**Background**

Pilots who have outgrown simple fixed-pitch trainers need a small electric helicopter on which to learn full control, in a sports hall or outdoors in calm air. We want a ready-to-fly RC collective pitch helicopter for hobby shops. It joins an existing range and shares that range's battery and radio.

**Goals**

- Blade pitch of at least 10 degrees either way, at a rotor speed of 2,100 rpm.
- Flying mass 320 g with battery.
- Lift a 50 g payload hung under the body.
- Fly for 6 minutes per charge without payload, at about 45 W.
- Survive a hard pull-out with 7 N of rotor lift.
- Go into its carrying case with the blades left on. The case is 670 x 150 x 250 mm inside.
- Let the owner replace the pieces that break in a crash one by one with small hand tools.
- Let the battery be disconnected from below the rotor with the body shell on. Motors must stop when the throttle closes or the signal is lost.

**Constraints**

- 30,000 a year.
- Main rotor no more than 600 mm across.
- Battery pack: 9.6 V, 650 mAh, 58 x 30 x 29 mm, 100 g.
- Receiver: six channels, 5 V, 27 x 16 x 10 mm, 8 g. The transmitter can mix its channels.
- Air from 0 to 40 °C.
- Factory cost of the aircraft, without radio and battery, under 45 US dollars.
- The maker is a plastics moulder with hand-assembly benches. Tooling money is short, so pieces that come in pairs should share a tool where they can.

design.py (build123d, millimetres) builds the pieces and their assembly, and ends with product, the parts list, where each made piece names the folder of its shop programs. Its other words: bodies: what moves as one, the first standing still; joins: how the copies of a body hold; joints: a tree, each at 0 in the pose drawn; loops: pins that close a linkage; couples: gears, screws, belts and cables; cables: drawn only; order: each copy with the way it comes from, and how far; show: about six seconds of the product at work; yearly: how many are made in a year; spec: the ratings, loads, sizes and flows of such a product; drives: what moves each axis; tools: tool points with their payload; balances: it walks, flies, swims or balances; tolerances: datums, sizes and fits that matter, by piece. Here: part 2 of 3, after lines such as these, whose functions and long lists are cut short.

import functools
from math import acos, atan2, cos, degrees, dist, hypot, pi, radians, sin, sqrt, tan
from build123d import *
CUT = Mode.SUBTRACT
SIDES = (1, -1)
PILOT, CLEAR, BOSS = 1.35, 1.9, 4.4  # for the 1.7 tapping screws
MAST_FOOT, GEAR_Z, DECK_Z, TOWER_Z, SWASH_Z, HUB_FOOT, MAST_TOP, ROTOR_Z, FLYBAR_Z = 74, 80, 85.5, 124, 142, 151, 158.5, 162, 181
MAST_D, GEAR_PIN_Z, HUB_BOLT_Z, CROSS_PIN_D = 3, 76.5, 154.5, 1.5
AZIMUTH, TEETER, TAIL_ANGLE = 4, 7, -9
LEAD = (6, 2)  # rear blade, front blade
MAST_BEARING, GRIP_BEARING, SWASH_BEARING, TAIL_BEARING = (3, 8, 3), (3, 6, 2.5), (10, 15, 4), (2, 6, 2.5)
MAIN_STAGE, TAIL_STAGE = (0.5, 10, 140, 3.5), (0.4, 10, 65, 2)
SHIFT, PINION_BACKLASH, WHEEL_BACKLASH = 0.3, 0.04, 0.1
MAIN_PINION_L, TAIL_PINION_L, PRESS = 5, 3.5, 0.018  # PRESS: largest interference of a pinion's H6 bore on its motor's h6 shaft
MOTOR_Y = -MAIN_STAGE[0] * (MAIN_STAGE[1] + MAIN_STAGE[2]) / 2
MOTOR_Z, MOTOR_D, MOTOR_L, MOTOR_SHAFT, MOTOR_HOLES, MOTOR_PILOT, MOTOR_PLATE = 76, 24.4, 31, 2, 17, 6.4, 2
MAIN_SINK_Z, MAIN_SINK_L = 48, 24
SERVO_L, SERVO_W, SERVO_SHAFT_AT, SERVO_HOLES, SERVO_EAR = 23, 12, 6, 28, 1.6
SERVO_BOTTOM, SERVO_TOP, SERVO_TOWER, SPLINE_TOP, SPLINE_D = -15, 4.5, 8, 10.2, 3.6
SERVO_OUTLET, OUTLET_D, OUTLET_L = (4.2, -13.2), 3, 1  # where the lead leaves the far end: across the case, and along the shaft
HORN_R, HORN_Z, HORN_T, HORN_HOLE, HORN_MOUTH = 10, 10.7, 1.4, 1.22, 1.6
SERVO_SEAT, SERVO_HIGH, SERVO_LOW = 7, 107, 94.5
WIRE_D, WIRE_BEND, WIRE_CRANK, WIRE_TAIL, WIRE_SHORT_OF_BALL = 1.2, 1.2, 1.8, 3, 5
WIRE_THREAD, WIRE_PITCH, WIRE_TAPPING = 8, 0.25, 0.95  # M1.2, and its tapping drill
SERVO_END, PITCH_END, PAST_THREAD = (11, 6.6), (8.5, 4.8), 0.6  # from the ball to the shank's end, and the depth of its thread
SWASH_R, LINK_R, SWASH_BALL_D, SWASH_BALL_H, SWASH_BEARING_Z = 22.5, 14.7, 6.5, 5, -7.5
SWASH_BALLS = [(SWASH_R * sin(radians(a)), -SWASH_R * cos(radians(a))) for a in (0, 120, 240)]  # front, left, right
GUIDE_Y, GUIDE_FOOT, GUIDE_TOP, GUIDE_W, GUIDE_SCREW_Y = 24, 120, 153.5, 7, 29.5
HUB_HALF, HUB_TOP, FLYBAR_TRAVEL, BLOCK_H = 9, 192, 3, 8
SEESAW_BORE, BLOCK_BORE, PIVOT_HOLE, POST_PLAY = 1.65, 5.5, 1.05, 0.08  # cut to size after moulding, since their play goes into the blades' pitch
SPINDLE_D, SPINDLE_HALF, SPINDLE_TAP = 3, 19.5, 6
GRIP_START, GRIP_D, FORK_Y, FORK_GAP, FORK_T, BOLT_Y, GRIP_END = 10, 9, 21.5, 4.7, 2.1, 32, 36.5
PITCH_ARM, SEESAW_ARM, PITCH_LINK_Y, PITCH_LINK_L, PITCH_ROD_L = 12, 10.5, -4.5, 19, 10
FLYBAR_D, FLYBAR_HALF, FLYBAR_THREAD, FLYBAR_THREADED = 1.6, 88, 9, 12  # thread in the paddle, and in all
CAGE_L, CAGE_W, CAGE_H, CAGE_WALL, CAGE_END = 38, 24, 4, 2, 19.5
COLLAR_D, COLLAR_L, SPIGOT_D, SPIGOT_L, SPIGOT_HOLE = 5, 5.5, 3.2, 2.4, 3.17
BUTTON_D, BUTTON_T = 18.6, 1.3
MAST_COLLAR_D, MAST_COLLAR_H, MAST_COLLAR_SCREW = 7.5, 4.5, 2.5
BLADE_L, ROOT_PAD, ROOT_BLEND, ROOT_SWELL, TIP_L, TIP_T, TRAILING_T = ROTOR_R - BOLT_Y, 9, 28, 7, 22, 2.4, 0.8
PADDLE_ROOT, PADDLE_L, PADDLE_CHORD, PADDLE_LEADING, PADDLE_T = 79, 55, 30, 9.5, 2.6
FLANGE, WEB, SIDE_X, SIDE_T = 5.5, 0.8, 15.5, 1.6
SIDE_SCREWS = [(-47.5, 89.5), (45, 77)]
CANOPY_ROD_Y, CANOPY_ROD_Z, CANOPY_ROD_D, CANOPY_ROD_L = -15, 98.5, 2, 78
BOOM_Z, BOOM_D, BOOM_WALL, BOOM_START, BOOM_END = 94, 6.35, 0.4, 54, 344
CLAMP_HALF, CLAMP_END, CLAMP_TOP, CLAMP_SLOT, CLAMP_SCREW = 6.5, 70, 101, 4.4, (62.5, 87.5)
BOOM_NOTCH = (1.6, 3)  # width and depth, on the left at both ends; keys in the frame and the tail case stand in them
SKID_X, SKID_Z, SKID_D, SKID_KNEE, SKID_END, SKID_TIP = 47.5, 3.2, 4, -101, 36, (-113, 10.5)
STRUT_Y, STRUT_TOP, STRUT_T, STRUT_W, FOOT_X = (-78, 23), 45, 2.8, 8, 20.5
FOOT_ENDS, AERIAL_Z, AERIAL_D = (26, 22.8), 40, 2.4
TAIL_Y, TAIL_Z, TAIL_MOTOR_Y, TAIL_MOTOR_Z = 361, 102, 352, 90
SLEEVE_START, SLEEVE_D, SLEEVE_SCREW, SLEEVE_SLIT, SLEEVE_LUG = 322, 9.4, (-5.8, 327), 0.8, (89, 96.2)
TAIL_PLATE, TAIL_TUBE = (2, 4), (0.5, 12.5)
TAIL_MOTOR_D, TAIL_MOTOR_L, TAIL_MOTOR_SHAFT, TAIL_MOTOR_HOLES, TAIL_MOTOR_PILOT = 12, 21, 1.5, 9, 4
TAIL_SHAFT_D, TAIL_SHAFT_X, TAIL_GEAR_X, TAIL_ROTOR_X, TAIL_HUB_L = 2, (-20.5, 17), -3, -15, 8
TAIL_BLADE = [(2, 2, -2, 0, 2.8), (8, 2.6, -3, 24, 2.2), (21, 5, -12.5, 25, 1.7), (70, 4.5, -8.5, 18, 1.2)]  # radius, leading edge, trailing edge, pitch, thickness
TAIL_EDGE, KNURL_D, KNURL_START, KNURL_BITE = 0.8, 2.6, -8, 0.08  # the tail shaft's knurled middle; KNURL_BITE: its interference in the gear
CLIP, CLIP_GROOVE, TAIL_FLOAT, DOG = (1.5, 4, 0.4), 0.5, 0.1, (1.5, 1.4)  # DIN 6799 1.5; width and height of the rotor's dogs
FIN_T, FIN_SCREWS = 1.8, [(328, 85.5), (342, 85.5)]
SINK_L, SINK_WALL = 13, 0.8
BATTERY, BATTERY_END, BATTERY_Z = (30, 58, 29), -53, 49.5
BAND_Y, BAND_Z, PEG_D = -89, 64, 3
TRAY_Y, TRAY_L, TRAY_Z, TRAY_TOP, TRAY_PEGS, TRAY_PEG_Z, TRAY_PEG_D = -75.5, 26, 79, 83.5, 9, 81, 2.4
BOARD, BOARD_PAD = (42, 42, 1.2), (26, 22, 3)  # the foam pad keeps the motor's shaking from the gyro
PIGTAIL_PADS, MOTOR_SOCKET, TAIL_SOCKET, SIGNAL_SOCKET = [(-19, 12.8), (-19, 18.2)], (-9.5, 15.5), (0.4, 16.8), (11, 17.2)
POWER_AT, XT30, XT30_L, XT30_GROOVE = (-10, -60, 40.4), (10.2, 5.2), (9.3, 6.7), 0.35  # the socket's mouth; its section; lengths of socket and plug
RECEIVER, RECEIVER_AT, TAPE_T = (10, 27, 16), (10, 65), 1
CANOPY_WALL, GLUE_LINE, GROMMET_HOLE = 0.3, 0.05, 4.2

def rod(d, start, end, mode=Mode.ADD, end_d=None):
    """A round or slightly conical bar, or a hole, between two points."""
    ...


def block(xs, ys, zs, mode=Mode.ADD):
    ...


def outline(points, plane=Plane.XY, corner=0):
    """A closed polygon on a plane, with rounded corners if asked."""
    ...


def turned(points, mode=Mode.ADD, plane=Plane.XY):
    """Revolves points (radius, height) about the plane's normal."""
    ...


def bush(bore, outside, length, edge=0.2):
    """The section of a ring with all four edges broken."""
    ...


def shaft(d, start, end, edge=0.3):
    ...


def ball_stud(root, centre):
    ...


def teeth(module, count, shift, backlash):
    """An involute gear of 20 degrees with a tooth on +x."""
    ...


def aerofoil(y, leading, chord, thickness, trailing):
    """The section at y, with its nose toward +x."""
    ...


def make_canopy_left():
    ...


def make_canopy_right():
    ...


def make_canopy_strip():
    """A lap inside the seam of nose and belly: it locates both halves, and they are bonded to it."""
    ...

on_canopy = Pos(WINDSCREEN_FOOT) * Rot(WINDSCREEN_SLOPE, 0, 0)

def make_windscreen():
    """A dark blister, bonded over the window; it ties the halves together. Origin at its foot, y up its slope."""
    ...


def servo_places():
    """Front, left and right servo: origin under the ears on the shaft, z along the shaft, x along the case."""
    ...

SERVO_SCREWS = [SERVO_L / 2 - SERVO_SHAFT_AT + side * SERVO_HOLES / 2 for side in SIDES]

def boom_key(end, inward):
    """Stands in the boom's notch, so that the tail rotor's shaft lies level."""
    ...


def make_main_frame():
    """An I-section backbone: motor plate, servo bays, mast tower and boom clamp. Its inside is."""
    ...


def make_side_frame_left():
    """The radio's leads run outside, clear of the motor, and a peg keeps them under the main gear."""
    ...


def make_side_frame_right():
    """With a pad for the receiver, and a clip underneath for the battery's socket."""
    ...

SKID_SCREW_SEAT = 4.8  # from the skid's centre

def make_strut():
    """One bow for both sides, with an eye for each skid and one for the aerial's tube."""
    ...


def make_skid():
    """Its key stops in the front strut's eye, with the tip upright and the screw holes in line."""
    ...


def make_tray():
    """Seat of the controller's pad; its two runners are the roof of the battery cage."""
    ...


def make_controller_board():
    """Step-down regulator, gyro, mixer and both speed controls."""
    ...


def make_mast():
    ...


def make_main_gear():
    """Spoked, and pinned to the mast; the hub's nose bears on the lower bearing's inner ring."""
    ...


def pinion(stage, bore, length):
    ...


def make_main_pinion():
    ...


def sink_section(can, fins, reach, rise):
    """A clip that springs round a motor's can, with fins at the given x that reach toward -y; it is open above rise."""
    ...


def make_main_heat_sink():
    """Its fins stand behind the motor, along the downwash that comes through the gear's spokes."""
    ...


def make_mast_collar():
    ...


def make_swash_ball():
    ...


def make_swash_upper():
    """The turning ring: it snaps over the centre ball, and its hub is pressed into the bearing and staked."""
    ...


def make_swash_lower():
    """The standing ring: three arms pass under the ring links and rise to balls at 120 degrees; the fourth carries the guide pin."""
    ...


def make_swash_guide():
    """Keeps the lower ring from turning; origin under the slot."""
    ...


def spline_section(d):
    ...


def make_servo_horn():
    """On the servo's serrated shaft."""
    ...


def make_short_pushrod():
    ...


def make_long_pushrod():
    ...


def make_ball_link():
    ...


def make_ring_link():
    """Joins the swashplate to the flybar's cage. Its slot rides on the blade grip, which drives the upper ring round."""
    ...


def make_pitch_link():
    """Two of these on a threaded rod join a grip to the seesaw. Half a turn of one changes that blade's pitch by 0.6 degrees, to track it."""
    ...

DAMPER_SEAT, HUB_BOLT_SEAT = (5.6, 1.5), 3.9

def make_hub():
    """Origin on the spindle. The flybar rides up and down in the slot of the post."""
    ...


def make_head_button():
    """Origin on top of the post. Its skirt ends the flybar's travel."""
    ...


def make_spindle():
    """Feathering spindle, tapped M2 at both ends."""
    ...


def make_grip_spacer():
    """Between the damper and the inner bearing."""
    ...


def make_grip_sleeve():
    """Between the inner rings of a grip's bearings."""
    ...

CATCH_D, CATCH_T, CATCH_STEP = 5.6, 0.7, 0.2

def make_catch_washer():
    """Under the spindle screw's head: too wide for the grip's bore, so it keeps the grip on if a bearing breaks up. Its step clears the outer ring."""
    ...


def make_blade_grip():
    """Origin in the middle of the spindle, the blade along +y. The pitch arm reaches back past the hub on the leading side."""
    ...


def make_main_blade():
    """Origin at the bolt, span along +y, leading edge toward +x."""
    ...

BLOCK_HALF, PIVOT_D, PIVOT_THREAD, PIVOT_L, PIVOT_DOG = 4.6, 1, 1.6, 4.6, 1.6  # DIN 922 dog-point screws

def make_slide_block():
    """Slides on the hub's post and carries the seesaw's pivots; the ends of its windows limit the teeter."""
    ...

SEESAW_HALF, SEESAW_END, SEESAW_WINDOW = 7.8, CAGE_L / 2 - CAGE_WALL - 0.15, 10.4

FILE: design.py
def make_seesaw():
    with BuildPart() as part:
        with BuildSketch():
            RectangleRounded(13.6, 13, 5)
        extrude(amount=1.8, both=True)
        rod(3.9, (-SEESAW_END, 0, 0), (SEESAW_END, 0, 0))
        rod(4, (0, -SEESAW_HALF, 0), (0, SEESAW_HALF, 0))
        for side in SIDES:
            ball_stud((side * SEESAW_ARM, 0, 0), (side * SEESAW_ARM, side * PITCH_LINK_Y, 0))
        with BuildSketch():
            RectangleRounded(SEESAW_WINDOW, 2 * BLOCK_HALF + 0.3, 2.8)
        extrude(amount=3, both=True, mode=CUT)
        rod(SEESAW_BORE, (-SEESAW_END, 0, 0), (SEESAW_END, 0, 0), CUT)
        rod(PIVOT_THREAD, (0, -SEESAW_HALF, 0), (0, SEESAW_HALF, 0), CUT)
    return part.part


def make_flybar_cage():
    """The control frame: the ring links rock it, and it feathers the paddles."""
    inner = CAGE_L / 2 - CAGE_WALL
    with BuildPart() as part:
        with BuildSketch():
            RectangleRounded(CAGE_L, CAGE_W, 7)
            RectangleRounded(CAGE_L - 2 * CAGE_WALL, CAGE_W - 2 * CAGE_WALL, 7 - CAGE_WALL, mode=CUT)
        extrude(amount=CAGE_H / 2, both=True)
        for side in SIDES:
            rod(5.6, (side * inner, 0, 0), (side * CAGE_END, 0, 0))
            rod(SPIGOT_HOLE, (side * inner, 0, 0), (side * CAGE_END, 0, 0), CUT)
            ball_stud((0, side * (CAGE_W / 2 - 1), 0), (0, side * LINK_R, 0))
    return part.part


def make_flybar_collar():
    """Its knurled spigot is pressed into the cage, and its screw locks the flybar."""
    r, spigot, big = FLYBAR_D / 2 + 0.025, SPIGOT_D / 2, COLLAR_D / 2
    with BuildPart() as part:
        turned([(r, -SPIGOT_L), (spigot - 0.3, -SPIGOT_L), (spigot, 0.3 - SPIGOT_L), (spigot, 0), (big - 0.2, 0), (big, 0.2), (big, COLLAR_L), (r, COLLAR_L)])
        rod(1.6, (0, 0, COLLAR_L / 2), (COLLAR_D, 0, COLLAR_L / 2), CUT)
    return part.part


def make_flybar():
    with BuildPart() as part:
        turned(shaft(FLYBAR_D, -FLYBAR_HALF, FLYBAR_HALF), plane=Plane.YZ)
    return part.part


def make_paddle():
    """Origin at the root on the flybar, span along +y, leading edge toward +x."""
    nose, tail = PADDLE_LEADING + 1, PADDLE_LEADING - PADDLE_CHORD - 1
    with BuildPart() as part:
        extrude(aerofoil(-1, PADDLE_LEADING, PADDLE_CHORD, PADDLE_T, TRAILING_T), PADDLE_L + 2, dir=(0, 1, 0))
        with BuildSketch():
            with BuildLine():
                Polyline((-1.5, 0.5), (1.5, 0.5), (nose, 10), (nose, PADDLE_L - 5), (1, PADDLE_L), (tail, PADDLE_L - 2), (tail, 9))
                ThreePointArc((tail, 9), (-9, 6.3), (-1.5, 0.5))
            make_face()
        extrude(amount=PADDLE_T, both=True, mode=Mode.INTERSECT)
        turned([(0, 0), (1.9, 0), (1.9, 15.5), (1.5, 16), (0, 16)], plane=Plane((0, 0, 0), (0.6, 0, 0.8), (0, 1, 0)))
        rod(FLYBAR_D, (0, 0, 0), (0, FLYBAR_THREAD + 0.6, 0), CUT)
        rod(1.25, (0, 0, 0), (0, FLYBAR_THREAD + 2, 0), CUT)
    return part.part


# ---------------------------------------------------------------- tail

def make_boom():
    with BuildPart() as part:
        rod(BOOM_D, (0, BOOM_START, 0), (0, BOOM_END, 0))
        rod(BOOM_D - 2 * BOOM_WALL, (0, BOOM_START, 0), (0, BOOM_END, 0), CUT)
        with BuildSketch(Plane.YZ):
            with Locations((BOOM_START, 0), (BOOM_END, 0)):
                SlotOverall(2 * BOOM_NOTCH[1], BOOM_NOTCH[0])
        extrude(amount=BOOM_D, mode=CUT)
    return part.part


TAIL_SPAN = dist((TAIL_Y, TAIL_Z), (TAIL_MOTOR_Y, TAIL_MOTOR_Z))
TAIL_ACROSS = Vector(0, TAIL_Z - TAIL_MOTOR_Z, TAIL_MOTOR_Y - TAIL_Y) / TAIL_SPAN
TAIL_MOTOR_SCREWS = [Vector(0, TAIL_MOTOR_Y, TAIL_MOTOR_Z) + TAIL_ACROSS * (side * TAIL_MOTOR_HOLES / 2) for side in SIDES]
SLEEVE_WINDOW = (336, 342)
TAIL_PINION_HOLE = 5.3  # the motor comes out with its pinion on, and the play of its screws sets the mesh


def make_tail_case():
    """A slit sleeve that a screw clamps on the boom, with a keel for the fin, the motor's plate and the tube of the tail shaft."""
    _, seat, width = TAIL_BEARING
    keel = FIN_T / 2
    with BuildPart() as part:
        rod(SLEEVE_D, (0, SLEEVE_START, BOOM_Z), (0, BOOM_END + 1.4, BOOM_Z))
        with BuildSketch(Plane.YZ.offset(TAIL_PLATE[0])):
            with Locations((TAIL_MOTOR_Y, TAIL_MOTOR_Z)):
                Circle(7)
            Polygon((343, 90.5), (357, 86.5), (TAIL_Y + 4, TAIL_Z - 2), (TAIL_Y - 1, TAIL_Z + 4), (343, 96), align=None)
            Polygon((325, 83), (347, 83), (347, 91.5), (325, 91.5), align=None)
        extrude(amount=TAIL_PLATE[1] - TAIL_PLATE[0])
        block((0, TAIL_PLATE[0]), (325, BOOM_END + 1.4), (BOOM_Z - 5, BOOM_Z - 3))
        for x in TAIL_TUBE:
            rod(9, (sum(TAIL_PLATE) / 2, TAIL_Y, TAIL_Z), (x, TAIL_Y, TAIL_Z), end_d=8.7)
        for y, z in FIN_SCREWS:
            rod(BOSS, (keel, y, z), (6, y, z))
            rod(PILOT, (keel, y, z), (6, y, z), CUT)
        with BuildSketch(Plane.XY.offset(SLEEVE_LUG[0])):
            with Locations(SLEEVE_SCREW):
                Circle(BOSS / 2)
                Rectangle(-SLEEVE_SCREW[0], BOSS, align=(Align.MIN, Align.CENTER))
        extrude(amount=SLEEVE_LUG[1] - SLEEVE_LUG[0])
        rod(PILOT, (*SLEEVE_SCREW, SLEEVE_LUG[0]), (*SLEEVE_SCREW, BOOM_Z), CUT)
        rod(CLEAR, (*SLEEVE_SCREW, BOOM_Z), (*SLEEVE_SCREW, SLEEVE_LUG[1]), CUT)
        block((-10, 0), (SLEEVE_START, SLEEVE_WINDOW[0]), (BOOM_Z - SLEEVE_SLIT / 2, BOOM_Z + SLEEVE_SLIT / 2), CUT)
        rod(BOOM_D, (0, SLEEVE_START, BOOM_Z), (0, BOOM_END, BOOM_Z), CUT)
        boom_key(BOOM_END, -1)
        rod(BOOM_D + 0.8, (0, SLEEVE_START, BOOM_Z), (0, SLEEVE_START + 0.5, BOOM_Z), CUT, BOOM_D - 0.2)
        rod(4.4, (0, BOOM_END, BOOM_Z), (0, BOOM_END + 1.4, BOOM_Z), CUT)
        block((-5, 5), SLEEVE_WINDOW, (BOOM_Z + 2.2, BOOM_Z + 6), CUT)
        block((-5, TAIL_PLATE[0]), (BOOM_END, BOOM_END + 2), (BOOM_Z, BOOM_Z + 6), CUT)
        rod(TAIL_PINION_HOLE, (TAIL_PLATE[0], TAIL_MOTOR_Y, TAIL_MOTOR_Z), (TAIL_PLATE[1], TAIL_MOTOR_Y, TAIL_MOTOR_Z), CUT)
        for p in TAIL_MOTOR_SCREWS:
            rod(1.8, (TAIL_PLATE[0], p.Y, p.Z), (TAIL_PLATE[1], p.Y, p.Z), CUT)
        rod(seat - 1.3, (TAIL_TUBE[0], TAIL_Y, TAIL_Z), (TAIL_TUBE[1], TAIL_Y, TAIL_Z), CUT, seat - 1)
        for x, way in zip(TAIL_TUBE, SIDES):
            rod(seat - 0.03, (x, TAIL_Y, TAIL_Z), (x + way * width, TAIL_Y, TAIL_Z), CUT)
            rod(seat + 0.5, (x, TAIL_Y, TAIL_Z), (x + way * 0.35, TAIL_Y, TAIL_Z), CUT, seat - 0.2)
    return part.part


def make_tail_fin():
    with BuildPart() as part:
        extrude(outline([(321, 88.5), (345, 88.5), (348, 84.5), (354.5, 84.5), (381, 12.5), (371, 10), (323, 82)], Plane.YZ, 1.5), FIN_T / 2, both=True)
        for window in ([(333, 79.5), (350, 79.5), (353.5, 69.5), (343, 64.5)], [(345.5, 61), (354.8, 65.5), (368.5, 27)]):
            extrude(outline(window, Plane.YZ, 0.8), FIN_T, both=True, mode=CUT)
        for y, z in FIN_SCREWS:
            rod(CLEAR, (-FIN_T, y, z), (FIN_T, y, z), CUT)
    return part.part


TAIL_HUB_X = (TAIL_ROTOR_X - TAIL_HUB_L / 2, TAIL_ROTOR_X + TAIL_HUB_L / 2)
TAIL_GROOVES = (TAIL_HUB_X[0] - CLIP_GROOVE, TAIL_TUBE[1] + TAIL_FLOAT)  # where each begins


def make_tail_shaft():
    """The gear stops on one shoulder of its knurled middle, and the other takes the thrust to the bearing. An E-clip at each end keeps it together."""
    (start, end), r, big = TAIL_SHAFT_X, TAIL_SHAFT_D / 2, KNURL_D / 2
    with BuildPart() as part:
        turned([(0, start), (r - 0.3, start), (r, start + 0.3), (r, KNURL_START), (big, KNURL_START), (big, TAIL_TUBE[0]), (r, TAIL_TUBE[0]), (r, end - 0.3), (r - 0.3, end), (0, end)])
        for x in TAIL_GROOVES:
            turned([(CLIP[0] / 2, x), (big, x), (big, x + CLIP_GROOVE), (CLIP[0] / 2, x + CLIP_GROOVE)], CUT)
    return part.part


def make_tail_gear():
    """The slot in the end of its hub drives the rotor, and is deep enough for the gate mark on its dog."""
    module, _, count, face = TAIL_STAGE
    nose, stop, tail = (x - TAIL_GEAR_X for x in (TAIL_TUBE[0] - 0.6, KNURL_START, TAIL_HUB_X[1]))
    with BuildPart() as part:
        extrude(teeth(module, count, -SHIFT, WHEEL_BACKLASH), face, dir=(0, 0, 1))
        with BuildSketch():
            with PolarLocations(7, 5):
                Circle(2.8)
        extrude(amount=face, mode=CUT)
        turned([(0, tail), (2.6, tail), (2.8, face / 2), (2.75, nose), (0, nose)])
        r, free = (KNURL_D - KNURL_BITE) / 2, TAIL_SHAFT_D / 2 + 0.05
        turned([(0, tail), (free, tail), (free, stop), (r, stop), (r, nose - 0.5), (r + 0.3, nose), (0, nose)], CUT)
        with Locations(Location((0, 0, tail), (0, 0, TAIL_ANGLE))):
            Box(6, DOG[0] + 0.05, 2 * (DOG[1] + 0.6), mode=CUT)
    return part.part


def make_tail_pinion():
    return pinion(TAIL_STAGE, TAIL_MOTOR_SHAFT - PRESS, TAIL_PINION_L)


def tail_section(r, leading, trailing, pitch, thickness):
    """Flat underneath and arched on top; the leading edge is toward +x, the thrust along +z."""
    slope = tan(radians(pitch))
    a, b = (Vector(x, r, x * slope - thickness / 2) for x in (leading, trailing))
    edge = Vector(0, 0, max(TAIL_EDGE, thickness - 0.9))
    return Face(Wire([Edge.make_line(a, b), Edge.make_line(b, b + edge), Edge.make_three_point_arc(b + edge, (a + b) / 2 + Vector(0, 0, thickness), a + edge), Edge.make_line(a + edge, a)]))


def make_tail_rotor():
    """It slides onto the shaft, and two dogs engage the gear; it comes off with its clip."""
    half, r = TAIL_HUB_L / 2, TAIL_SHAFT_D / 2 + 0.015
    with BuildPart() as part:
        blade = loft([tail_section(*row) for row in TAIL_BLADE], ruled=True)
        add(blade, rotation=(0, 0, 180))
        turned([(0, -half), (3, -half), (3.3, 0), (3, half), (0, half)])
        dogs = [(-DOG[0] / 2, half), (DOG[0] / 2, half), (DOG[0] / 2, half + DOG[1] - 0.3), (DOG[0] / 2 - 0.2, half + DOG[1]), (0.2 - DOG[0] / 2, half + DOG[1]), (-DOG[0] / 2, half + DOG[1] - 0.3)]
        extrude(outline(dogs, Plane.YZ), 2.5, both=True)
        rod(2 * r, (0, 0, -half), (0, 0, half + DOG[1]), CUT)
    return part.part


def tail_sink_section():
    return sink_section(TAIL_MOTOR_D, (-4.5, 0, 4.5), 11, 0.3)


def make_heat_sink():
    with BuildPart() as part:
        extrude(tail_sink_section(), SINK_L)
    return part.part


# ---------------------------------------------------------------- bought parts

def make_screw(d, length, head, height, point=0):
    """Pan head with a cross recess; a tapping screw has a point."""
    r, tip = d / 2, (0.15, point) if point else (0.38 * d, 0.12 * d)
    with BuildPart() as part:
        turned([(0, -length), (tip[0], -length), (r, tip[1] - length), (r, 0), (head / 2, 0), (head / 2, 0.5 * height), (0.42 * head, 0.82 * height), (0.3 * head, height), (0, height)])
        with Locations((0, 0, height)):
            for angle in (0, 90):
                Box(0.5 * head, 0.13 * head, height, rotation=(0, 0, angle), mode=CUT)
    return part.part


def make_pivot_screw():
    """Its head seats on the seesaw, and its plain point runs in the slide block."""
    dog, r, head, height = PIVOT_D / 2, PIVOT_THREAD / 2, 1.15, 0.9
    with BuildPart() as part:
        turned([(0, -PIVOT_L), (dog - 0.15, -PIVOT_L), (dog, 0.15 - PIVOT_L), (dog, PIVOT_DOG - PIVOT_L), (r, PIVOT_DOG - PIVOT_L), (r, 0), (head, 0), (head, height - 0.2), (head - 0.2, height), (0, height)])
        block((-head, head), (-0.15, 0.15), (height / 2, height), CUT)
    return part.part


def make_cap_screw(d, length, head, key, washer, t):
    """With a captive washer, t thick; origin under the washer."""
    with BuildPart() as part:
        turned([(0, t - length), (0.38 * d, t - length), (d / 2, 0.12 * d + t - length), (d / 2, 0), (washer / 2, 0), (washer / 2, t), (head / 2, t), (head / 2, 0.9 * d + t), (head / 2 - 0.2, d + t), (0, d + t)])
        with BuildSketch(Plane.XY.offset(d + t)):
            RegularPolygon(key / 2, 6, major_radius=False)
        extrude(amount=-0.55 * d, mode=CUT)
    return part.part


def make_set_screw(d, length, key):
    with BuildPart() as part:
        turned([(0, -length), (0.38 * d, -length), (d / 2, 0.12 * d - length), (d / 2, 0), (0, 0)])
        with BuildSketch():
            RegularPolygon(key / 2, 6, major_radius=False)
        extrude(amount=-0.8, mode=CUT)
    return part.part


def make_nut(d, flats, height, collar=0):
    """A lock nut has a collar for its nylon ring."""
    with BuildPart() as part:
        with BuildSketch():
            RegularPolygon(flats / 2, 6, major_radius=False)
            Circle(d / 2, mode=CUT)
        extrude(amount=height)
        if collar:
            turned([(d / 2, height), (flats / 2 - 0.1, height), (flats / 2 - 0.4, height + collar), (d / 2, height + collar)])
    return part.part


def make_pin(d, length):
    with BuildPart() as part:
        turned(shaft(d, 0, length, 0.15))
    return part.part


def make_spring_pin(d, length):
    """A slotted tube, drawn a little over its hole's size."""
    with BuildPart() as part:
        turned(bush(d - 0.55, d + 0.05, length, 0.1))
        block((-0.08, 0.08), (0, d), (0, length), CUT)
    return part.part


def make_clip():
    """An E-clip, open toward +x."""
    groove, outside, t = CLIP
    with BuildPart() as part:
        with BuildSketch():
            Circle(outside / 2)
            Circle(groove / 2, mode=CUT)
            Polygon((0, -0.64), (0.5, -0.64), (outside / 2, -0.9), (outside / 2, 0.9), (0.5, 0.64), (0, 0.64), align=None, mode=CUT)
        extrude(amount=t)
    return part.part


def make_ring(bore, outside, length, edge=0.1):
    with BuildPart() as part:
        turned(bush(bore, outside, length, edge))
    return part.part


def make_bearing(bore, outside, width):
    """The inner ring, and the outer ring with its shields."""
    split_at = bore / 2 + 0.22 * (outside - bore)
    race = outside / 2 - 0.16 * (outside - bore)
    with BuildPart() as outer:
        turned(bush(2 * race, outside, width, 0.1))
        turned([(split_at + 0.05, 0.25), (race + 0.05, 0.25), (race + 0.05, width - 0.25), (split_at + 0.05, width - 0.25)])
    return make_ring(bore, 2 * split_at, width), outer.part


def make_damper():
    with BuildPart() as part:
        Torus(SPINDLE_D / 2 + 0.75, 0.75)
    return part.part


def make_motor(d, length, shaft_d, reach, pilot, holes, thread):
    """A brushed can motor with its face at z = 0 and two solder tags behind: the can, and the armature with its shaft."""
    r = d / 2
    with BuildPart() as can:
        turned([(0, 1.2), (pilot / 2 - 0.3, 1.2), (pilot / 2, 0.9), (pilot / 2, 0), (r - 0.5, 0), (r, -0.5), (r, 3 - length), (r - 0.3, 2.8 - length), (r - 0.3, 2.4 - length),
                (r, 2.2 - length), (r, 0.5 - length), (r - 0.5, -length), (pilot / 2, -length), (pilot / 2 - 0.4, -1.3 - length), (0, -1.3 - length)])
        rod(shaft_d + 0.06, (0, 0, 1 - length), (0, 0, 2), CUT)
        rod(0.64 * d + 0.6, (0, 0, 3.7 - length), (0, 0, -3.7), CUT)
        for side in SIDES:
            rod(thread, (side * holes / 2, 0, -3.4), (side * holes / 2, 0, 0), CUT)
            block((-0.9, 0.9), (side * 0.36 * d - 0.2, side * 0.36 * d + 0.2), (-length - 2.4, -length))
    with BuildPart() as armature:
        turned(shaft(shaft_d, 1.1 - length, reach, 0.15))
        rod(0.64 * d, (0, 0, 3.8 - length), (0, 0, -3.8))
    return can.part, armature.part


def make_servo():
    """The case, and the serrated output shaft."""
    x0, x1 = -SERVO_SHAFT_AT, SERVO_L - SERVO_SHAFT_AT
    with BuildPart() as case:
        extrude(outline([(x0, -SERVO_W / 2), (x1, -SERVO_W / 2), (x1, SERVO_W / 2), (x0, SERVO_W / 2)], Plane.XY.offset(SERVO_BOTTOM), 0.8), SERVO_TOP - SERVO_BOTTOM)
        block((x0 - 4.4, x1 + 4.4), (-4.8, 4.8), (0, SERVO_EAR))
        rod(SERVO_W - 0.6, (0, 0, SERVO_TOP), (0, 0, SERVO_TOWER))
        rod(5.5, (6.3, 0, SERVO_TOP), (6.3, 0, SERVO_TOWER - 0.6))
        rod(OUTLET_D, (x1 - 1, *SERVO_OUTLET), (x1 + OUTLET_L, *SERVO_OUTLET))
        for x in SERVO_SCREWS:
            rod(CLEAR, (x, 0, 0), (x, 0, SERVO_EAR), CUT)
        rod(SPLINE_D + 0.06, (0, 0, 3), (0, 0, SERVO_TOWER), CUT)
        rod(7.1, (0, 0, 3), (0, 0, 5.05), CUT)
    with BuildPart() as output:
        rod(7, (0, 0, 3.05), (0, 0, 5))
        rod(SPLINE_D, (0, 0, 5), (0, 0, SERVO_TOWER + 0.2))
        extrude(Pos(0, 0, SERVO_TOWER) * spline_section(SPLINE_D), SPLINE_TOP - SERVO_TOWER)
        rod(PILOT, (0, 0, 5.5), (0, 0, SPLINE_TOP), CUT)
    return case.part, output.part


def make_battery():
    """Eight 2/3 AA cells, two by two by two, in shrink sleeve; origin at the back of its underside."""
    width, length, height = BATTERY
    with BuildPart() as part:
        with BuildSketch(Plane.XZ):
            with Locations((0, height / 2)):
                RectangleRounded(width, height, 5)
        extrude(amount=length)
        fillet(part.faces().sort_by(Axis.Y)[0].edges(), 2)
    return part.part


def make_rubber_band():
    """Two strands round the battery's nose, hooked over the pegs; origin between the pegs."""
    side, nose, t = SIDE_X + SIDE_T, BATTERY_END - BATTERY[1] - BAND_Y, 1.2
    inner = [(side, 5), (side, -6), (BATTERY[0] / 2, nose + 1.1), (BATTERY[0] / 2 - 1.1, nose)]
    outer = [(BATTERY[0] / 2 - 0.6, nose - t), (BATTERY[0] / 2 + t, nose + 0.6), (side + t, -6), (side + t, 5)]
    with BuildPart() as part:
        extrude(outline([*inner, *[(-x, y) for x, y in inner[::-1] + outer[::-1]], *outer]), 4, both=True)
        for width, mode in ((PEG_D + 2 * t, Mode.INTERSECT), (PEG_D, CUT)):
            with BuildSketch(Plane.YZ):
                with Locations((-15, 0)):
                    SlotCenterToCenter(30, width)
            extrude(amount=30, both=True, mode=mode)
    return part.part


RX_PLUGS = [3 * k - 9 for k in range(5)]


def make_receiver():
    """Origin on its taped back; five keyed sockets open toward -x."""
    thick, length, height = RECEIVER
    with BuildPart() as part:
        block((-thick, 0), (-length / 2, length / 2), (-height / 2, height / 2))
        fillet(part.edges().filter_by(Axis.X), 1.5)
        for y in RX_PLUGS:
            extrude(outline(SERVO_PLUG, Plane((-thick, y, 0), (0, 1, 0), (1, 0, 0))), 6, mode=CUT)
    return part.part


SERVO_PLUG = [(-1.25, -3.8), (1.25, -3.8), (1.25, 3.2), (0.65, 3.8), (-1.25, 3.8)]  # three pins at 2.54, one corner cut


def make_servo_plug():
    with BuildPart() as part:
        extrude(offset(outline(SERVO_PLUG, Plane.YZ), 0.015, kind=Kind.INTERSECTION, mode=Mode.PRIVATE), -13)
    return part.part


def make_tape():
    with BuildPart() as part:
        block((-TAPE_T, 0), (-9, 9), (-5, 5))
    return part.part


def make_board_pad():
    with BuildPart() as part:
        Box(*BOARD_PAD, align=(Align.CENTER, Align.CENTER, Align.MIN))
    return part.part


def make_power_connector():
    """An XT30 pair, mated at z = 0: the socket below, with its groove, and the plug above; each has two solder cups."""
    def section(wall):
        x, y = (size / 2 - wall for size in XT30)
        return outline([(-x, -y), (x, -y), (x, y - 1.2), (x - 1.2, y), (-x, y)])

    groove = -SIDE_X - SIDE_T / 2 - POWER_AT[0]
    with BuildPart() as socket:
        extrude(section(0), -XT30_L[0])
        extrude(section(0.6), -5, mode=CUT)
        block((-XT30[0], XT30[0]), (XT30[1] / 2 - XT30_GROOVE, XT30[1]), (groove - SIDE_T / 2 - 0.05, groove + SIDE_T / 2 + 0.05), CUT)
        for side in SIDES:
            rod(2.4, (side * 2.5, 0, -XT30_L[0]), (side * 2.5, 0, -XT30_L[0] - 2.5))
    with BuildPart() as plug:
        extrude(section(0), XT30_L[1])
        extrude(section(0.585), -4.9)
        for side in SIDES:
            rod(2.4, (side * 2.5, 0, XT30_L[1]), (side * 2.5, 0, XT30_L[1] + 2.5))
    return socket.part, plug.part


def make_connector(width, depth, height):
    """A shrouded header standing on z = 0, and its keyed plug."""
    mouth, plug = (outline([(-x, -y), (x, -y), (x, y - 0.8), (x - 0.8, y), (-x, y)], Plane.XY.offset(1.8)) for x, y in ((width / 2 - wall, depth / 2 - wall) for wall in (0.6, 0.585)))
    with BuildPart() as header:
        block((-width / 2, width / 2), (-depth / 2, depth / 2), (0, height))
        extrude(mouth, height, mode=CUT)
    with BuildPart() as housing:
        extrude(plug, height + 0.7)
    return header.part, housing.part


GROMMET_X = 37


def make_grommet():
    with BuildPart() as part:
        r, neck = CANOPY_ROD_D / 2 - 0.12, GROMMET_HOLE / 2 + 0.02
        turned([(r, -1.6), (2.5, -1.6), (2.9, -1.1), (2.9, -0.45), (neck, -0.45), (neck, 0.45), (2.9, 0.45), (2.9, 1.1), (2.5, 1.6), (r, 1.6)])
    return part.part


AERIAL_END = (0, 97, 29)


def make_aerial_tube():
    start, knee = (0, STRUT_Y[1] - STRUT_W / 2, AERIAL_Z), (0, 42, AERIAL_Z)
    with BuildPart() as part:
        with BuildLine() as path:
            FilletPolyline(start, knee, AERIAL_END, radius=100)
        with BuildSketch(Plane(start, z_dir=(0, 1, 0))):
            Circle(AERIAL_D / 2)
            Circle(0.7, mode=CUT)
        sweep(path=path.line)
    return part.part


# ---------------------------------------------------------------- where things stand

def facing(origin, z_dir, x_dir=None):
    return Plane(origin=origin, x_dir=x_dir, z_dir=z_dir).location


def point(place, *xyz):
    return list((place * Pos(*xyz)).position)


def way(place, *xyz):
    return list(Vector(point(place, *xyz)) - place.position)


def link_place(start, end, normal):
    """For a flat link drawn along +y."""
    return facing(start, normal, (Vector(end) - Vector(start)).cross(Vector(normal)))


def blade_pitch(teeter):
    """The grip's turn about +y at which the pitch link spans from its arm to the seesaw."""
    x, z = SEESAW_ARM * cos(radians(teeter)), FLYBAR_Z - ROTOR_Z - SEESAW_ARM * sin(radians(teeter))
    return degrees(acos((PITCH_ARM**2 + x * x + z * z - PITCH_LINK_L**2) / (2 * PITCH_ARM * hypot(x, z))) - atan2(z, x))


def pinion_turn(stage, to_pinion, wheel_turn):
    """The turn that puts a gap of the pinion on the wheel's tooth; to_pinion is the bearing from the wheel."""
    return to_pinion + 180 + 180 / stage[1] - (wheel_turn - to_pinion) * stage[2] / stage[1]


X, Y, Z = (1, 0, 0), (0, 1, 0), (0, 0, 1)
rotor = Rot(0, 0, AZIMUTH)
hub = rotor * Pos(0, 0, ROTOR_Z)
arms = [hub, hub * Rot(0, 0, 180)]
grips = [arm * Rot(0, blade_pitch(side * TEETER), 0) for arm, side in zip(arms, SIDES)]
blades = [grip * Pos(0, BOLT_Y, 0) * Rot(0, 0, -lead) for grip, lead in zip(grips, LEAD)]
flybar = rotor * Pos(0, 0, FLYBAR_Z) * Rot(0, TEETER, 0)
bar_ends = [flybar, flybar * Rot(0, 0, 180)]
bar_collars = [end * facing((CAGE_END, 0, 0), X, (0, side, 0)) for end, side in zip(bar_ends, SIDES)]
swash = Pos(0, 0, SWASH_Z)
ring_ends = [(point(arm, 0, LINK_R, SWASH_Z - ROTOR_Z), point(end, 0, LINK_R, 0)) for arm, end in zip(arms, bar_ends)]
pitch_ends = [(point(grip, PITCH_ARM, PITCH_LINK_Y, 0), point(end, SEESAW_ARM, PITCH_LINK_Y, 0)) for grip, end in zip(grips, bar_ends)]
servos = [plane.location for plane in servo_places()]
horns = [servo * Rot(0, 0, turn) for servo, turn in zip(servos, (0, 180, 180))]
horn_holes = [point(horn, HORN_R, 0, HORN_Z) for horn in horns]
servo_balls = [[x, y, SWASH_Z] for x, y in SWASH_BALLS]


def pushrod_place(servo, hole, centre):
    out, length = way(servo, *Z), SWASH_Z - hole[2]
    lean = degrees(atan2((centre[0] - hole[0]) * out[0], length) - atan2(WIRE_CRANK, length))
    return facing(centre, Z, out) * Rot(0, lean, 0) * Pos(-WIRE_CRANK, 0, -length)


pushrods = [pushrod_place(*row) for row in zip(servos, horn_holes, servo_balls)]
ball_links = [place * facing((WIRE_CRANK, 0, SWASH_Z - hole[2]), X, Y) for place, hole in zip(pushrods, horn_holes)]
motor = Pos(0, MOTOR_Y, MOTOR_Z)
tail = facing((0, TAIL_Y, TAIL_Z), X, Y)
tail_motor = facing((TAIL_PLATE[1], TAIL_MOTOR_Y, TAIL_MOTOR_Z), (-1, 0, 0), TAIL_ACROSS)
tail_pinion_turn = pinion_turn(TAIL_STAGE, degrees(atan2(TAIL_MOTOR_Z - TAIL_Z, TAIL_MOTOR_Y - TAIL_Y)), 0)
board = Pos(0, TRAY_Y, TRAY_TOP + BOARD_PAD[2])
on_board = [board * Pos(x, y, BOARD[2]) for x, y in (MOTOR_SOCKET, TAIL_SOCKET, SIGNAL_SOCKET)]
power = facing(POWER_AT, X, Y)
receiver = Pos(TAPE_T - SIDE_X, *RECEIVER_AT) * Rot(0, 180, 0)
pitch_links = [link_place(*ends, way(hub, *Y)) for ends in pitch_ends]

if __name__ == "__main__":
    mast_inner, mast_outer = make_bearing(*MAST_BEARING)
    grip_inner, grip_outer = make_bearing(*GRIP_BEARING)
    swash_inner, swash_outer = make_bearing(*SWASH_BEARING)
    tail_inner, tail_outer = make_bearing(*TAIL_BEARING)
    main_can, main_armature = make_motor(MOTOR_D, MOTOR_L, MOTOR_SHAFT, 8.3, MOTOR_PILOT, MOTOR_HOLES, 2.5)
    tail_can, tail_armature = make_motor(TAIL_MOTOR_D, TAIL_MOTOR_L, TAIL_MOTOR_SHAFT, 7.8, TAIL_MOTOR_PILOT, TAIL_MOTOR_HOLES, 1.6)
    servo_case, servo_output = make_servo()
    power_socket, power_plug = make_power_connector()
    motor_socket, motor_plug = make_connector(7.9, 8.5, 10)
    tail_socket, tail_plug = make_connector(7.4, 5.8, 7)
    signal_socket, signal_plug = make_connector(9.9, 4.5, 6)
    short_screw, long_screw = make_screw(1.7, 5, 3.2, 1.4, 1.4), make_screw(1.7, 6.5, 3.2, 1.4, 1.4)
    small_screw, sleeve, catch = make_screw(1.6, 3, 3.2, 1.3), make_grip_sleeve(), make_catch_washer()
    spindle_screw, blade_bolt, motor_screw = make_screw(2, 5, 4, 1.6), make_screw(2, 12, 4, 1.6), make_cap_screw(2.5, 5, 4.5, 2, 5.5, 0.5)
    lock_nut, small_nut, pivot, damper, spacer = make_nut(2, 4, 1.6, 0.6), make_nut(1.6, 3.2, 1.3), make_pivot_screw(), make_damper(), make_grip_spacer()
    strut, skid, grip_piece, blade, paddle = make_strut(), make_skid(), make_blade_grip(), make_main_blade(), make_paddle()
    horn, short_rod, ball_link, ring_link, pitch_link = make_servo_horn(), make_short_pushrod(), make_ball_link(), make_ring_link(), make_pitch_link()
    bar_collar, grommet, servo_plug, pitch_rod, clip = make_flybar_collar(), make_grommet(), make_servo_plug(), make_pin(WIRE_D, PITCH_ROD_L), make_clip()
    mast_seats = [Pos(0, 0, DECK_Z), Pos(0, 0, TOWER_Z - MAST_BEARING[2])]
    grip_seats = [grip * facing((0, y, 0), Y) for grip in grips for y in (GRIP_START, SPINDLE_HALF - GRIP_BEARING[2])]
    tail_seats = [tail * Pos(0, 0, x) for x in (TAIL_TUBE[0], TAIL_TUBE[1] - TAIL_BEARING[2])]
    fork = FORK_GAP / 2 + FORK_T

    assembly = Compound(children=[
        Location() * make_main_frame(),  # Main frame-1
        Location() * make_side_frame_left(),  # Side frame left-1
        Location() * make_side_frame_right(),  # Side frame right-1
        *[facing((side * (SIDE_X + SIDE_T), y, z), (side, 0, 0)) * long_screw for side in SIDES for y, z in SIDE_SCREWS],  # Frame screw
        *[Pos(0, y, 0) * strut for y in STRUT_Y],  # Strut
        *[facing((side * FOOT_X, y, STRUT_TOP - STRUT_T), (0, 0, -1)) * long_screw for y in STRUT_Y for side in SIDES],  # Strut screw
        *[Pos(side * SKID_X, 0, SKID_Z) * skid for side in SIDES],  # Skid

        *[facing((side * (SKID_X - SKID_SCREW_SEAT), y, SKID_Z), (-side, 0, 0)) * long_screw for side in SIDES for y in STRUT_Y],  # Skid screw
        Location() * make_aerial_tube(),  # Aerial tube-1
        Location() * make_canopy_left(),  # Canopy left-1
        Location() * make_canopy_right(),  # Canopy right-1
        Location() * make_canopy_strip(),  # Canopy strip-1
        on_canopy * make_windscreen(),  # Windscreen-1
        facing((-CANOPY_ROD_L / 2, CANOPY_ROD_Y, CANOPY_ROD_Z), X) * make_pin(CANOPY_ROD_D, CANOPY_ROD_L),  # Canopy rod-1
        *[facing((side * GROMMET_X, CANOPY_ROD_Y, CANOPY_ROD_Z), X) * grommet for side in SIDES],  # Grommet
        motor * main_can,  # Main motor can-1
        motor * main_armature,  # Main motor armature-1
        Pos(0, MOTOR_Y, MAIN_SINK_Z) * Rot(0, 0, 180) * make_main_heat_sink(),  # Main heat sink-1
        *[motor * Pos(side * MOTOR_HOLES / 2, 0, MOTOR_PLATE) * motor_screw for side in SIDES],  # Motor screw
        Pos(0, MOTOR_Y, GEAR_Z - 0.7 + MAIN_PINION_L) * Rot(0, 0, pinion_turn(MAIN_STAGE, -90, AZIMUTH)) * Rot(180, 0, 0) * make_main_pinion(),  # Main pinion-1
        rotor * Pos(0, 0, GEAR_Z) * make_main_gear(),  # Main gear-1
        rotor * make_mast(),  # Mast-1
        rotor * facing((-4, 0, GEAR_PIN_Z), X) * make_spring_pin(CROSS_PIN_D, 8),  # Gear pin-1
        *[seat * mast_inner for seat in mast_seats],  # Mast bearing inner
        *[seat * mast_outer for seat in mast_seats],  # Mast bearing outer
        rotor * Pos(0, 0, TOWER_Z) * make_mast_collar(),  # Mast collar-1
        rotor * facing((MAST_D / 2 + 2, 0, TOWER_Z + MAST_COLLAR_SCREW), X) * make_set_screw(2, 2, 0.9),  # Collar set screw-1
        *[place * servo_case for place in servos],  # Servo case
        *[place * servo_output for place in servos],  # Servo output
        *[facing((side * (SERVO_SEAT + SERVO_EAR), place.position.Y + y, place.position.Z), (side, 0, 0)) * long_screw for place, side in zip(servos, (1, 1, -1)) for y in SERVO_SCREWS],  # Servo screw
        *[place * horn for place in horns],  # Servo horn
        *[place * Pos(0, 0, HORN_Z + HORN_T / 2) * short_screw for place in horns],  # Horn screw
        *[place * short_rod for place in pushrods[::2]],  # Short pushrod
        pushrods[1] * make_long_pushrod(),  # Long pushrod-1
        *[place * ball_link for place in ball_links],  # Ball link
        swash * make_swash_ball(),  # Swash ball-1
        swash * rotor * make_swash_upper(),  # Swash upper ring-1
        swash * make_swash_lower(),  # Swash lower ring-1
        swash * Pos(0, 0, SWASH_BEARING_Z) * swash_inner,  # Swash bearing inner-1
        swash * Pos(0, 0, SWASH_BEARING_Z) * swash_outer,  # Swash bearing outer-1
        Pos(0, GUIDE_Y, GUIDE_FOOT) * make_swash_guide(),  # Swash guide-1
        Pos(0, GUIDE_SCREW_Y, GUIDE_FOOT + 1.65) * long_screw,  # Guide screw-1
        hub * make_hub(),  # Rotor hub-1
        rotor * facing((HUB_BOLT_SEAT, 0, HUB_BOLT_Z), X) * make_screw(1.6, 10, 3.2, 1.3),  # Hub bolt-1
        rotor * facing((-HUB_BOLT_SEAT, 0, HUB_BOLT_Z), (-1, 0, 0)) * small_nut,  # Hub nut-1
        hub * facing((0, 0, 0), Y) * make_spindle(),  # Spindle-1
        *[arm * facing((0, HUB_HALF - 0.75, 0), Y) * damper for arm in arms],  # Damper
        *[arm * facing((0, HUB_HALF, 0), Y) * spacer for arm in arms],  # Grip spacer
        *[arm * facing((0, GRIP_START + GRIP_BEARING[2], 0), Y) * sleeve for arm in arms],  # Grip sleeve
        *[place * grip_piece for place in grips],  # Blade grip
        *[seat * grip_inner for seat in grip_seats],  # Grip bearing inner
        *[seat * grip_outer for seat in grip_seats],  # Grip bearing outer
        *[arm * facing((0, SPINDLE_HALF, 0), Y) * catch for arm in arms],  # Catch washer
        *[arm * facing((0, SPINDLE_HALF + CATCH_T, 0), Y) * spindle_screw for arm in arms],  # Spindle screw
        *[place * blade for place in blades],  # Main blade
        *[place * Pos(0, BOLT_Y, fork) * blade_bolt for place in grips],  # Blade bolt
        *[place * facing((0, BOLT_Y, -fork), (0, 0, -1)) * lock_nut for place in grips],  # Blade nut
        rotor * Pos(0, 0, FLYBAR_Z) * make_slide_block(),  # Slide block-1
        flybar * make_seesaw(),  # Seesaw-1
        *[end * facing((0, SEESAW_HALF, 0), Y) * pivot for end in bar_ends],  # Pivot screw
        flybar * make_flybar_cage(),  # Flybar cage-1
        flybar * make_flybar(),  # Flybar-1
        *[place * bar_collar for place in bar_collars],  # Flybar collar
        *[place * facing((FLYBAR_D / 2 + 3, 0, COLLAR_L / 2), X) * small_screw for place in bar_collars],  # Flybar screw
        *[end * Pos(PADDLE_ROOT, 0, 0) * Rot(0, 0, -90) * paddle for end in bar_ends],  # Paddle
        *[end * facing((PADDLE_ROOT, 0, 0), (-1, 0, 0)) * small_nut for end in bar_ends],  # Paddle nut
        rotor * Pos(0, 0, HUB_TOP) * make_head_button(),  # Head button-1
        rotor * Pos(0, 0, HUB_TOP + BUTTON_T) * short_screw,  # Button screw-1
        *[link_place(*ends, way(hub, *Y)) * ring_link for ends in ring_ends],  # Ring link
        *[place * end * pitch_link for place in pitch_links for end in (Rot(0, 0, 180), Pos(0, PITCH_LINK_L, 0))],  # Pitch link
        *[place * facing((0, (PITCH_LINK_L - PITCH_ROD_L) / 2, 0), Y) * pitch_rod for place in pitch_links],  # Pitch rod
        Pos(0, 0, BOOM_Z) * make_boom(),  # Boom-1
        facing((-CLAMP_HALF, *CLAMP_SCREW), (-1, 0, 0)) * make_screw(2, 16, 4, 1.6),  # Boom bolt-1
        facing((CLAMP_HALF, *CLAMP_SCREW), X) * lock_nut,  # Boom nut-1
        Location() * make_tail_case(),  # Tail case-1
        Pos(*SLEEVE_SCREW, SLEEVE_LUG[1]) * long_screw,  # Sleeve screw-1
        Location() * make_tail_fin(),  # Tail fin-1
        *[facing((-FIN_T / 2, y, z), (-1, 0, 0)) * long_screw for y, z in FIN_SCREWS],  # Fin screw
        tail_motor * tail_can,  # Tail motor can-1
        tail_motor * tail_armature,  # Tail motor armature-1
        *[facing((TAIL_PLATE[0], p.Y, p.Z), (-1, 0, 0)) * make_screw(1.6, 4, 3.2, 1.3) for p in TAIL_MOTOR_SCREWS],  # Tail motor screw
        facing((TAIL_GEAR_X - 0.6, TAIL_MOTOR_Y, TAIL_MOTOR_Z), X, Y) * Rot(0, 0, tail_pinion_turn) * make_tail_pinion(),  # Tail pinion-1
        facing((TAIL_PLATE[1] + 0.6, TAIL_MOTOR_Y, TAIL_MOTOR_Z), X, Y) * make_heat_sink(),  # Tail heat sink-1
        tail * make_tail_shaft(),  # Tail shaft-1
        tail * Pos(0, 0, TAIL_GEAR_X) * make_tail_gear(),  # Tail gear-1
        *[tail * Pos(0, 0, x + (CLIP_GROOVE - CLIP[2]) / 2) * Rot(0, 0, -90) * clip for x in TAIL_GROOVES],  # Tail clip
        tail * Pos(0, 0, TAIL_ROTOR_X) * Rot(0, 0, TAIL_ANGLE) * make_tail_rotor(),  # Tail rotor-1
        *[seat * tail_inner for seat in tail_seats],  # Tail bearing inner
        *[seat * tail_outer for seat in tail_seats],  # Tail bearing outer
        Pos(0, BATTERY_END, BATTERY_Z) * make_battery(),  # Battery-1
        Pos(0, BAND_Y, BAND_Z) * make_rubber_band(),  # Rubber band-1
        Pos(0, TRAY_Y, 0) * make_tray(),  # Controller tray-1
        board * make_controller_board(),  # Controller board-1
        Pos(0, TRAY_Y, TRAY_TOP) * make_board_pad(),  # Board pad-1
        power * power_socket,  # Power socket-1
        power * power_plug,  # Power plug-1
        on_board[0] * motor_socket,  # Motor socket-1
        on_board[0] * motor_plug,  # Motor plug-1
        on_board[1] * tail_socket,  # Tail socket-1
        on_board[1] * tail_plug,  # Tail plug-1
        on_board[2] * signal_socket,  # Signal socket-1
        on_board[2] * signal_plug,  # Signal plug-1
        receiver * make_receiver(),  # Receiver-1
        receiver * Pos(TAPE_T, 0, 0) * make_tape(),  # Receiver tape-1
        *[receiver * Pos(6 - RECEIVER[0], y, 0) * servo_plug for y in RX_PLUGS],  # Servo plug
    ])


def copies(name, *numbers):
    return [f"{name}-{k}" for k in numbers]


def made(name, material, finish):
    return {name: {"folder": name.lower().replace(" ", "_"), "material": material, "finish": finish}}


def bought(what, *names, **more):
    return {name: {"bought": what, **more} for name in names}


def bearing(kind, name, grams):
    return bought(f"ball bearing {kind}", f"{name} inner", f"{name} outer", finish="steel", material="bearing steel 100Cr6", grams=grams / 2)


def thread(male, d, pitch, start, end):
    return {"male": male, "d": d, "pitch": pitch, "from": list(start), "to": list(end)}


def hinge(name, on, moves, place, axis, **more):
    return {"name": name, "type": "hinge", "on": on, "moves": moves, "at": point(place, 0, 0, 0), "axis": way(place, *axis), **more}


def ball_joint(name, on, start, end):
    return {"name": name, "type": "ball", "on": on, "moves": name, "at": list(start), "axis": list((Vector(end) - Vector(start)).normalized()), "range": [-25, 25]}


def put(names, direction=None, travel=None, **more):
    step = {"put": [names] if isinstance(names, str) else names, **more}
    return {**step, "from": list(direction), "travel": travel} if direction else step


def cable(d, finish, *stations):
    return {"d": d, "finish": finish, "through": [["frame", list(place), list(direction)] for place, direction in stations]}


def back(direction):
    return [-v for v in direction]


BLACK, UP, DOWN, LEFT, RIGHT, AFT, AHEAD = "black plastic", Z, (0, 0, -1), X, (-1, 0, 0), Y, (0, -1, 0)
SERVO_NAMES, BLADE_NAMES = ("front", "left", "right"), ("rear", "front")
RODS = ("Short pushrod-1", "Long pushrod-1", "Short pushrod-2")
span, across = [way(arm, *Y) for arm in arms], [way(end, *X) for end in bar_ends]

pieces = {
    **made("Main frame", "PA6-GF30", BLACK), **made("Side frame left", "PA6-GF30", BLACK), **made("Side frame right", "PA6-GF30", BLACK),
    **made("Strut", "PA6", BLACK), **made("Skid", "PA6-GF30", BLACK), **made("Controller tray", "PA6-GF30", BLACK),
    **made("Canopy left", "PVC", "#b8121e plastic"), **made("Canopy right", "PVC", "#b8121e plastic"), **made("Canopy strip", "PVC", "#b8121e plastic"),
    **made("Windscreen", "PVC", "#14140f plastic"), **made("Main heat sink", "aluminium 6063-T6", "#8e2c8c anodised aluminium"),
    **made("Mast", "steel C45", "steel"), **made("Main gear", "acetal (POM)", BLACK), **made("Main pinion", "brass C360", "brass"), **made("Mast collar", "aluminium 6061-T6", "aluminium"),
    **made("Swash ball", "brass C360", "brass"), **made("Swash upper ring", "PA6", BLACK), **made("Swash lower ring", "PA6-GF30", BLACK), **made("Swash guide", "acetal (POM)", BLACK),
    **made("Servo horn", "acetal (POM)", "white plastic"),
    **made("Short pushrod", "stainless steel 304", "steel"), **made("Long pushrod", "stainless steel 304", "steel"),  # drawn half hard
    **made("Ball link", "acetal (POM)", BLACK), **made("Ring link", "acetal (POM)", BLACK), **made("Pitch link", "acetal (POM)", BLACK),
    **made("Rotor hub", "PA6-GF30", BLACK), **made("Head button", "PA6", BLACK), **made("Spindle", "steel C45", "steel"), **made("Blade grip", "PA6-GF30", BLACK),
    **made("Grip spacer", "brass C360", "brass"), **made("Grip sleeve", "brass C360", "brass"), **made("Catch washer", "steel C45", "steel"),
    **made("Main blade", "spruce", "white paint"),
    **made("Slide block", "acetal (POM)", BLACK), **made("Seesaw", "PA6-GF30", BLACK), **made("Flybar cage", "PA6-GF30", BLACK),
    **made("Flybar collar", "brass C360", "brass"), **made("Paddle", "PA6", "#3c4a58 plastic"),
    **made("Flybar", "stainless spring steel 301", "steel"),  # half hard, so that a die cuts its threads
    **made("Boom", "aluminium 6061-T6", "#8e3cb4 anodised aluminium"), **made("Tail case", "PA6-GF30", BLACK), **made("Tail fin", "PA6", BLACK), **made("Tail rotor", "PA6", BLACK),
    **made("Tail shaft", "steel C45", "steel"), **made("Tail gear", "acetal (POM)", BLACK), **made("Tail pinion", "brass C360", "brass"),
    **made("Tail heat sink", "aluminium 6063-T6", "#8e2c8c anodised aluminium"), **made("Controller board", "FR4", "green"),
    **bought("TAPPING 1.7x6.5", "Frame screw", "Strut screw", "Skid screw", "Servo screw", "Guide screw", "Fin screw", "Sleeve screw", finish="blackened steel"),
    **bought("TAPPING 1.7x5", "Horn screw", "Button screw", finish="blackened steel"), **bought("DIN6799 1.5", "Tail clip", finish="blackened steel"),
    **bought("socket cap screw with captive washer, M2.5 x 5, thread lock", "Motor screw", material="alloy steel 42CrMo4", finish="blackened steel",
             threads=[thread(True, 2.5, 0.45, (0, 0, 0), (0, 0, -4.5))]),
    **bought("threaded rod M1.2 x 10", "Pitch rod", material="stainless steel 304", finish="blackened steel", threads=[thread(True, WIRE_D, WIRE_PITCH, (0, 0, 0), (0, 0, PITCH_ROD_L))]),
    **bought("ISO7045 M1.6x4 thread lock", "Tail motor screw"), **bought("ISO7045 M1.6x3 thread lock", "Flybar screw"),
    **bought("ISO7045 M2x5 thread lock", "Spindle screw"), **bought("ISO7045 M2x12", "Blade bolt", finish="blackened steel"), **bought("ISO7045 M2x16", "Boom bolt", finish="blackened steel"),
    **bought("ISO7045 M1.6x10", "Hub bolt", finish="blackened steel"), **bought("ISO4032 M1.6 thread lock", "Hub nut", "Paddle nut", finish="blackened steel"),
    **bought("ISO10511 M2", "Blade nut", "Boom nut", finish="blackened steel"), **bought("ISO4026 M2x2 thread lock", "Collar set screw"),
    **bought("slotted spring pin, ISO 8752 1.5 x 8", "Gear pin", material="spring steel", finish="blackened steel"), **bought("ORING 3x1.5", "Damper"),
    **bought("slotted pan head screw with dog point, DIN 922 M1.6 x 3 x 1.6", "Pivot screw", material="alloy steel 42CrMo4", finish="blackened steel",
             threads=[thread(True, PIVOT_THREAD, 0.35, (0, 0, 0), (0, 0, PIVOT_DOG - PIVOT_L))]),
    **bearing("MR83ZZ 3x8x3", "Mast bearing", 0.6), **bearing("MR63ZZ 3x6x2.5", "Grip bearing", 0.28),
    **bearing("6700ZZ 10x15x4", "Swash bearing", 1.9), **bearing("MR62ZZ 2x6x2.5", "Tail bearing", 0.32),
    **bought("brushed DC motor 370, 9.6 V 40 W, with suppression capacitors", "Main motor can", finish="steel", material="steel DC01", grams=31,
             threads=[thread(False, 2.5, 0.45, (side * MOTOR_HOLES / 2, 0, 0), (side * MOTOR_HOLES / 2, 0, -3.4)) for side in SIDES]),
    **bought("brushed DC motor 370, 9.6 V 40 W, with suppression capacitors", "Main motor armature", finish="steel", material="steel C45", grams=14),
    **bought("brushed DC motor, can 12 x 21, 7.2 V 6 W, with suppression capacitors", "Tail motor can", finish="steel", material="steel DC01", grams=7.5,
             threads=[thread(False, 1.6, 0.35, (side * TAIL_MOTOR_HOLES / 2, 0, 0), (side * TAIL_MOTOR_HOLES / 2, 0, -3.4)) for side in SIDES]),
    **bought("brushed DC motor, can 12 x 21, 7.2 V 6 W, with suppression capacitors", "Tail motor armature", finish="steel", material="steel C45", grams=3),
    **bought("micro servo 8 g, 5 V, with potentiometer", "Servo case", finish="#1f5fc0 plastic", material="ABS", grams=7.3),
    **bought("micro servo 8 g, 5 V, with potentiometer", "Servo output", finish="white plastic", material="acetal (POM)", grams=0.3),
    **bought("NiMH battery pack 9.6 V 0.65 Ah", "Battery", finish="#c8202c plastic", grams=100),
    **bought("radio receiver 72 MHz FM, six channels, 5 V", "Receiver", finish=BLACK, material="ABS", grams=8),
    **bought("double-sided foam tape 18 x 10 x 1", "Receiver tape", material="foam", finish="white plastic"),
    **bought("double-sided foam tape 26 x 22 x 3", "Board pad", material="foam", finish="black rubber"),
    **bought("rubber band 1.2 x 1.2, 40 long when flat", "Rubber band", material="rubber NR", finish="#c8a860 plastic"),
    **bought("rubber grommet 2 x 4.2", "Grommet", material="rubber", finish="black rubber"),
    **bought("carbon rod 2 x 78", "Canopy rod", finish=BLACK, grams=0.4),
    **bought("aerial tube 2.4 x 1.4", "Aerial tube", material="HDPE", finish=BLACK),
    **bought("XT30 male, 2 pins, 15 A", "Power socket", material="PA6", finish="#e8c020 plastic", grams=0.8),
    **bought("XT30 female, 2 pins, 15 A", "Power plug", material="PA6", finish="#e8c020 plastic", grams=0.9),
    **bought("JST VH header, 2 pins, 10 A", "Motor socket", material="PA6", finish="white plastic"), **bought("JST VH plug, 2 pins, 10 A", "Motor plug", material="PA6", finish="white plastic"),
    **bought("JST XH header, 2 pins, 3 A", "Tail socket", material="PA6", finish="white plastic"), **bought("JST XH plug, 2 pins, 3 A", "Tail plug", material="PA6", finish="white plastic"),
    **bought("JST PH header, 4 pins, 2 A", "Signal socket", material="PA6", finish="white plastic"), **bought("JST PH plug, 4 pins, 2 A", "Signal plug", material="PA6", finish="white plastic"),
    **bought("servo plug, 3 pins at 2.54", "Servo plug", material="PA6", finish=BLACK),
}
pieces["Spindle"]["threads"] = [thread(False, 2, 0.4, (0, 0, side * SPINDLE_HALF), (0, 0, side * (SPINDLE_HALF - SPINDLE_TAP))) for side in SIDES]
pieces["Flybar"]["threads"] = [thread(True, FLYBAR_D, 0.35, (side * FLYBAR_HALF, 0, 0), (side * (FLYBAR_HALF - FLYBAR_THREADED), 0, 0)) for side in SIDES]
pieces["Paddle"]["threads"] = [thread(False, FLYBAR_D, 0.35, (0, 0, 0), (0, FLYBAR_THREAD + 0.6, 0))]
pieces["Seesaw"]["threads"] = [thread(False, PIVOT_THREAD, 0.35, (0, side * SEESAW_HALF, 0), (0, side * BLOCK_HALF, 0)) for side in SIDES]
for name, (shank, depth) in (("Ball link", SERVO_END), ("Pitch link", PITCH_END)):
    pieces[name]["threads"] = [thread(False, WIRE_D, WIRE_PITCH, (0, -shank, 0), (0, depth - shank, 0))]
for name, z in (("Short pushrod", SERVO_HIGH), ("Long pushrod", SERVO_LOW)):
    tip = SWASH_Z - z - WIRE_SHORT_OF_BALL
    pieces[name]["threads"] = [thread(True, WIRE_D, WIRE_PITCH, (WIRE_CRANK, 0, tip), (WIRE_CRANK, 0, tip - WIRE_THREAD))]
for name in ("Canopy left", "Canopy right", "Canopy strip", "Windscreen", "Main heat sink", "Tail heat sink"):
    pieces[name]["flexible"] = True
for name in ("Swash upper ring", "Swash lower ring"):
    pieces[name]["set"] = True

bodies = {
    "frame": ["Main frame-1"],
    "main rotor": ["Mast-1", "Main gear-1", "Gear pin-1", *copies("Mast bearing inner", 1, 2), "Mast collar-1", "Collar set screw-1", "Rotor hub-1", "Hub bolt-1", "Hub nut-1", "Spindle-1",
                   *copies("Damper", 1, 2), *copies("Grip spacer", 1, 2), *copies("Grip sleeve", 1, 2), *copies("Grip bearing inner", 1, 2, 3, 4), *copies("Catch washer", 1, 2), *copies("Spindle screw", 1, 2), "Head button-1", "Button screw-1"],
    "main motor": ["Main motor armature-1", "Main pinion-1"],
    "tail rotor": ["Tail shaft-1", "Tail gear-1", "Tail rotor-1", *copies("Tail clip", 1, 2), *copies("Tail bearing inner", 1, 2)],
    "tail motor": ["Tail motor armature-1", "Tail pinion-1"],
    "swash ball": ["Swash ball-1"],
    "swash upper": ["Swash upper ring-1", "Swash bearing inner-1"],
    "swash lower": ["Swash lower ring-1", "Swash bearing outer-1"],
    "slide block": ["Slide block-1"],
    "seesaw": ["Seesaw-1", *copies("Pivot screw", 1, 2)],
    "flybar": ["Flybar-1", "Flybar cage-1", *copies("Flybar collar", 1, 2), *copies("Flybar screw", 1, 2), *copies("Paddle", 1, 2), *copies("Paddle nut", 1, 2)],
}
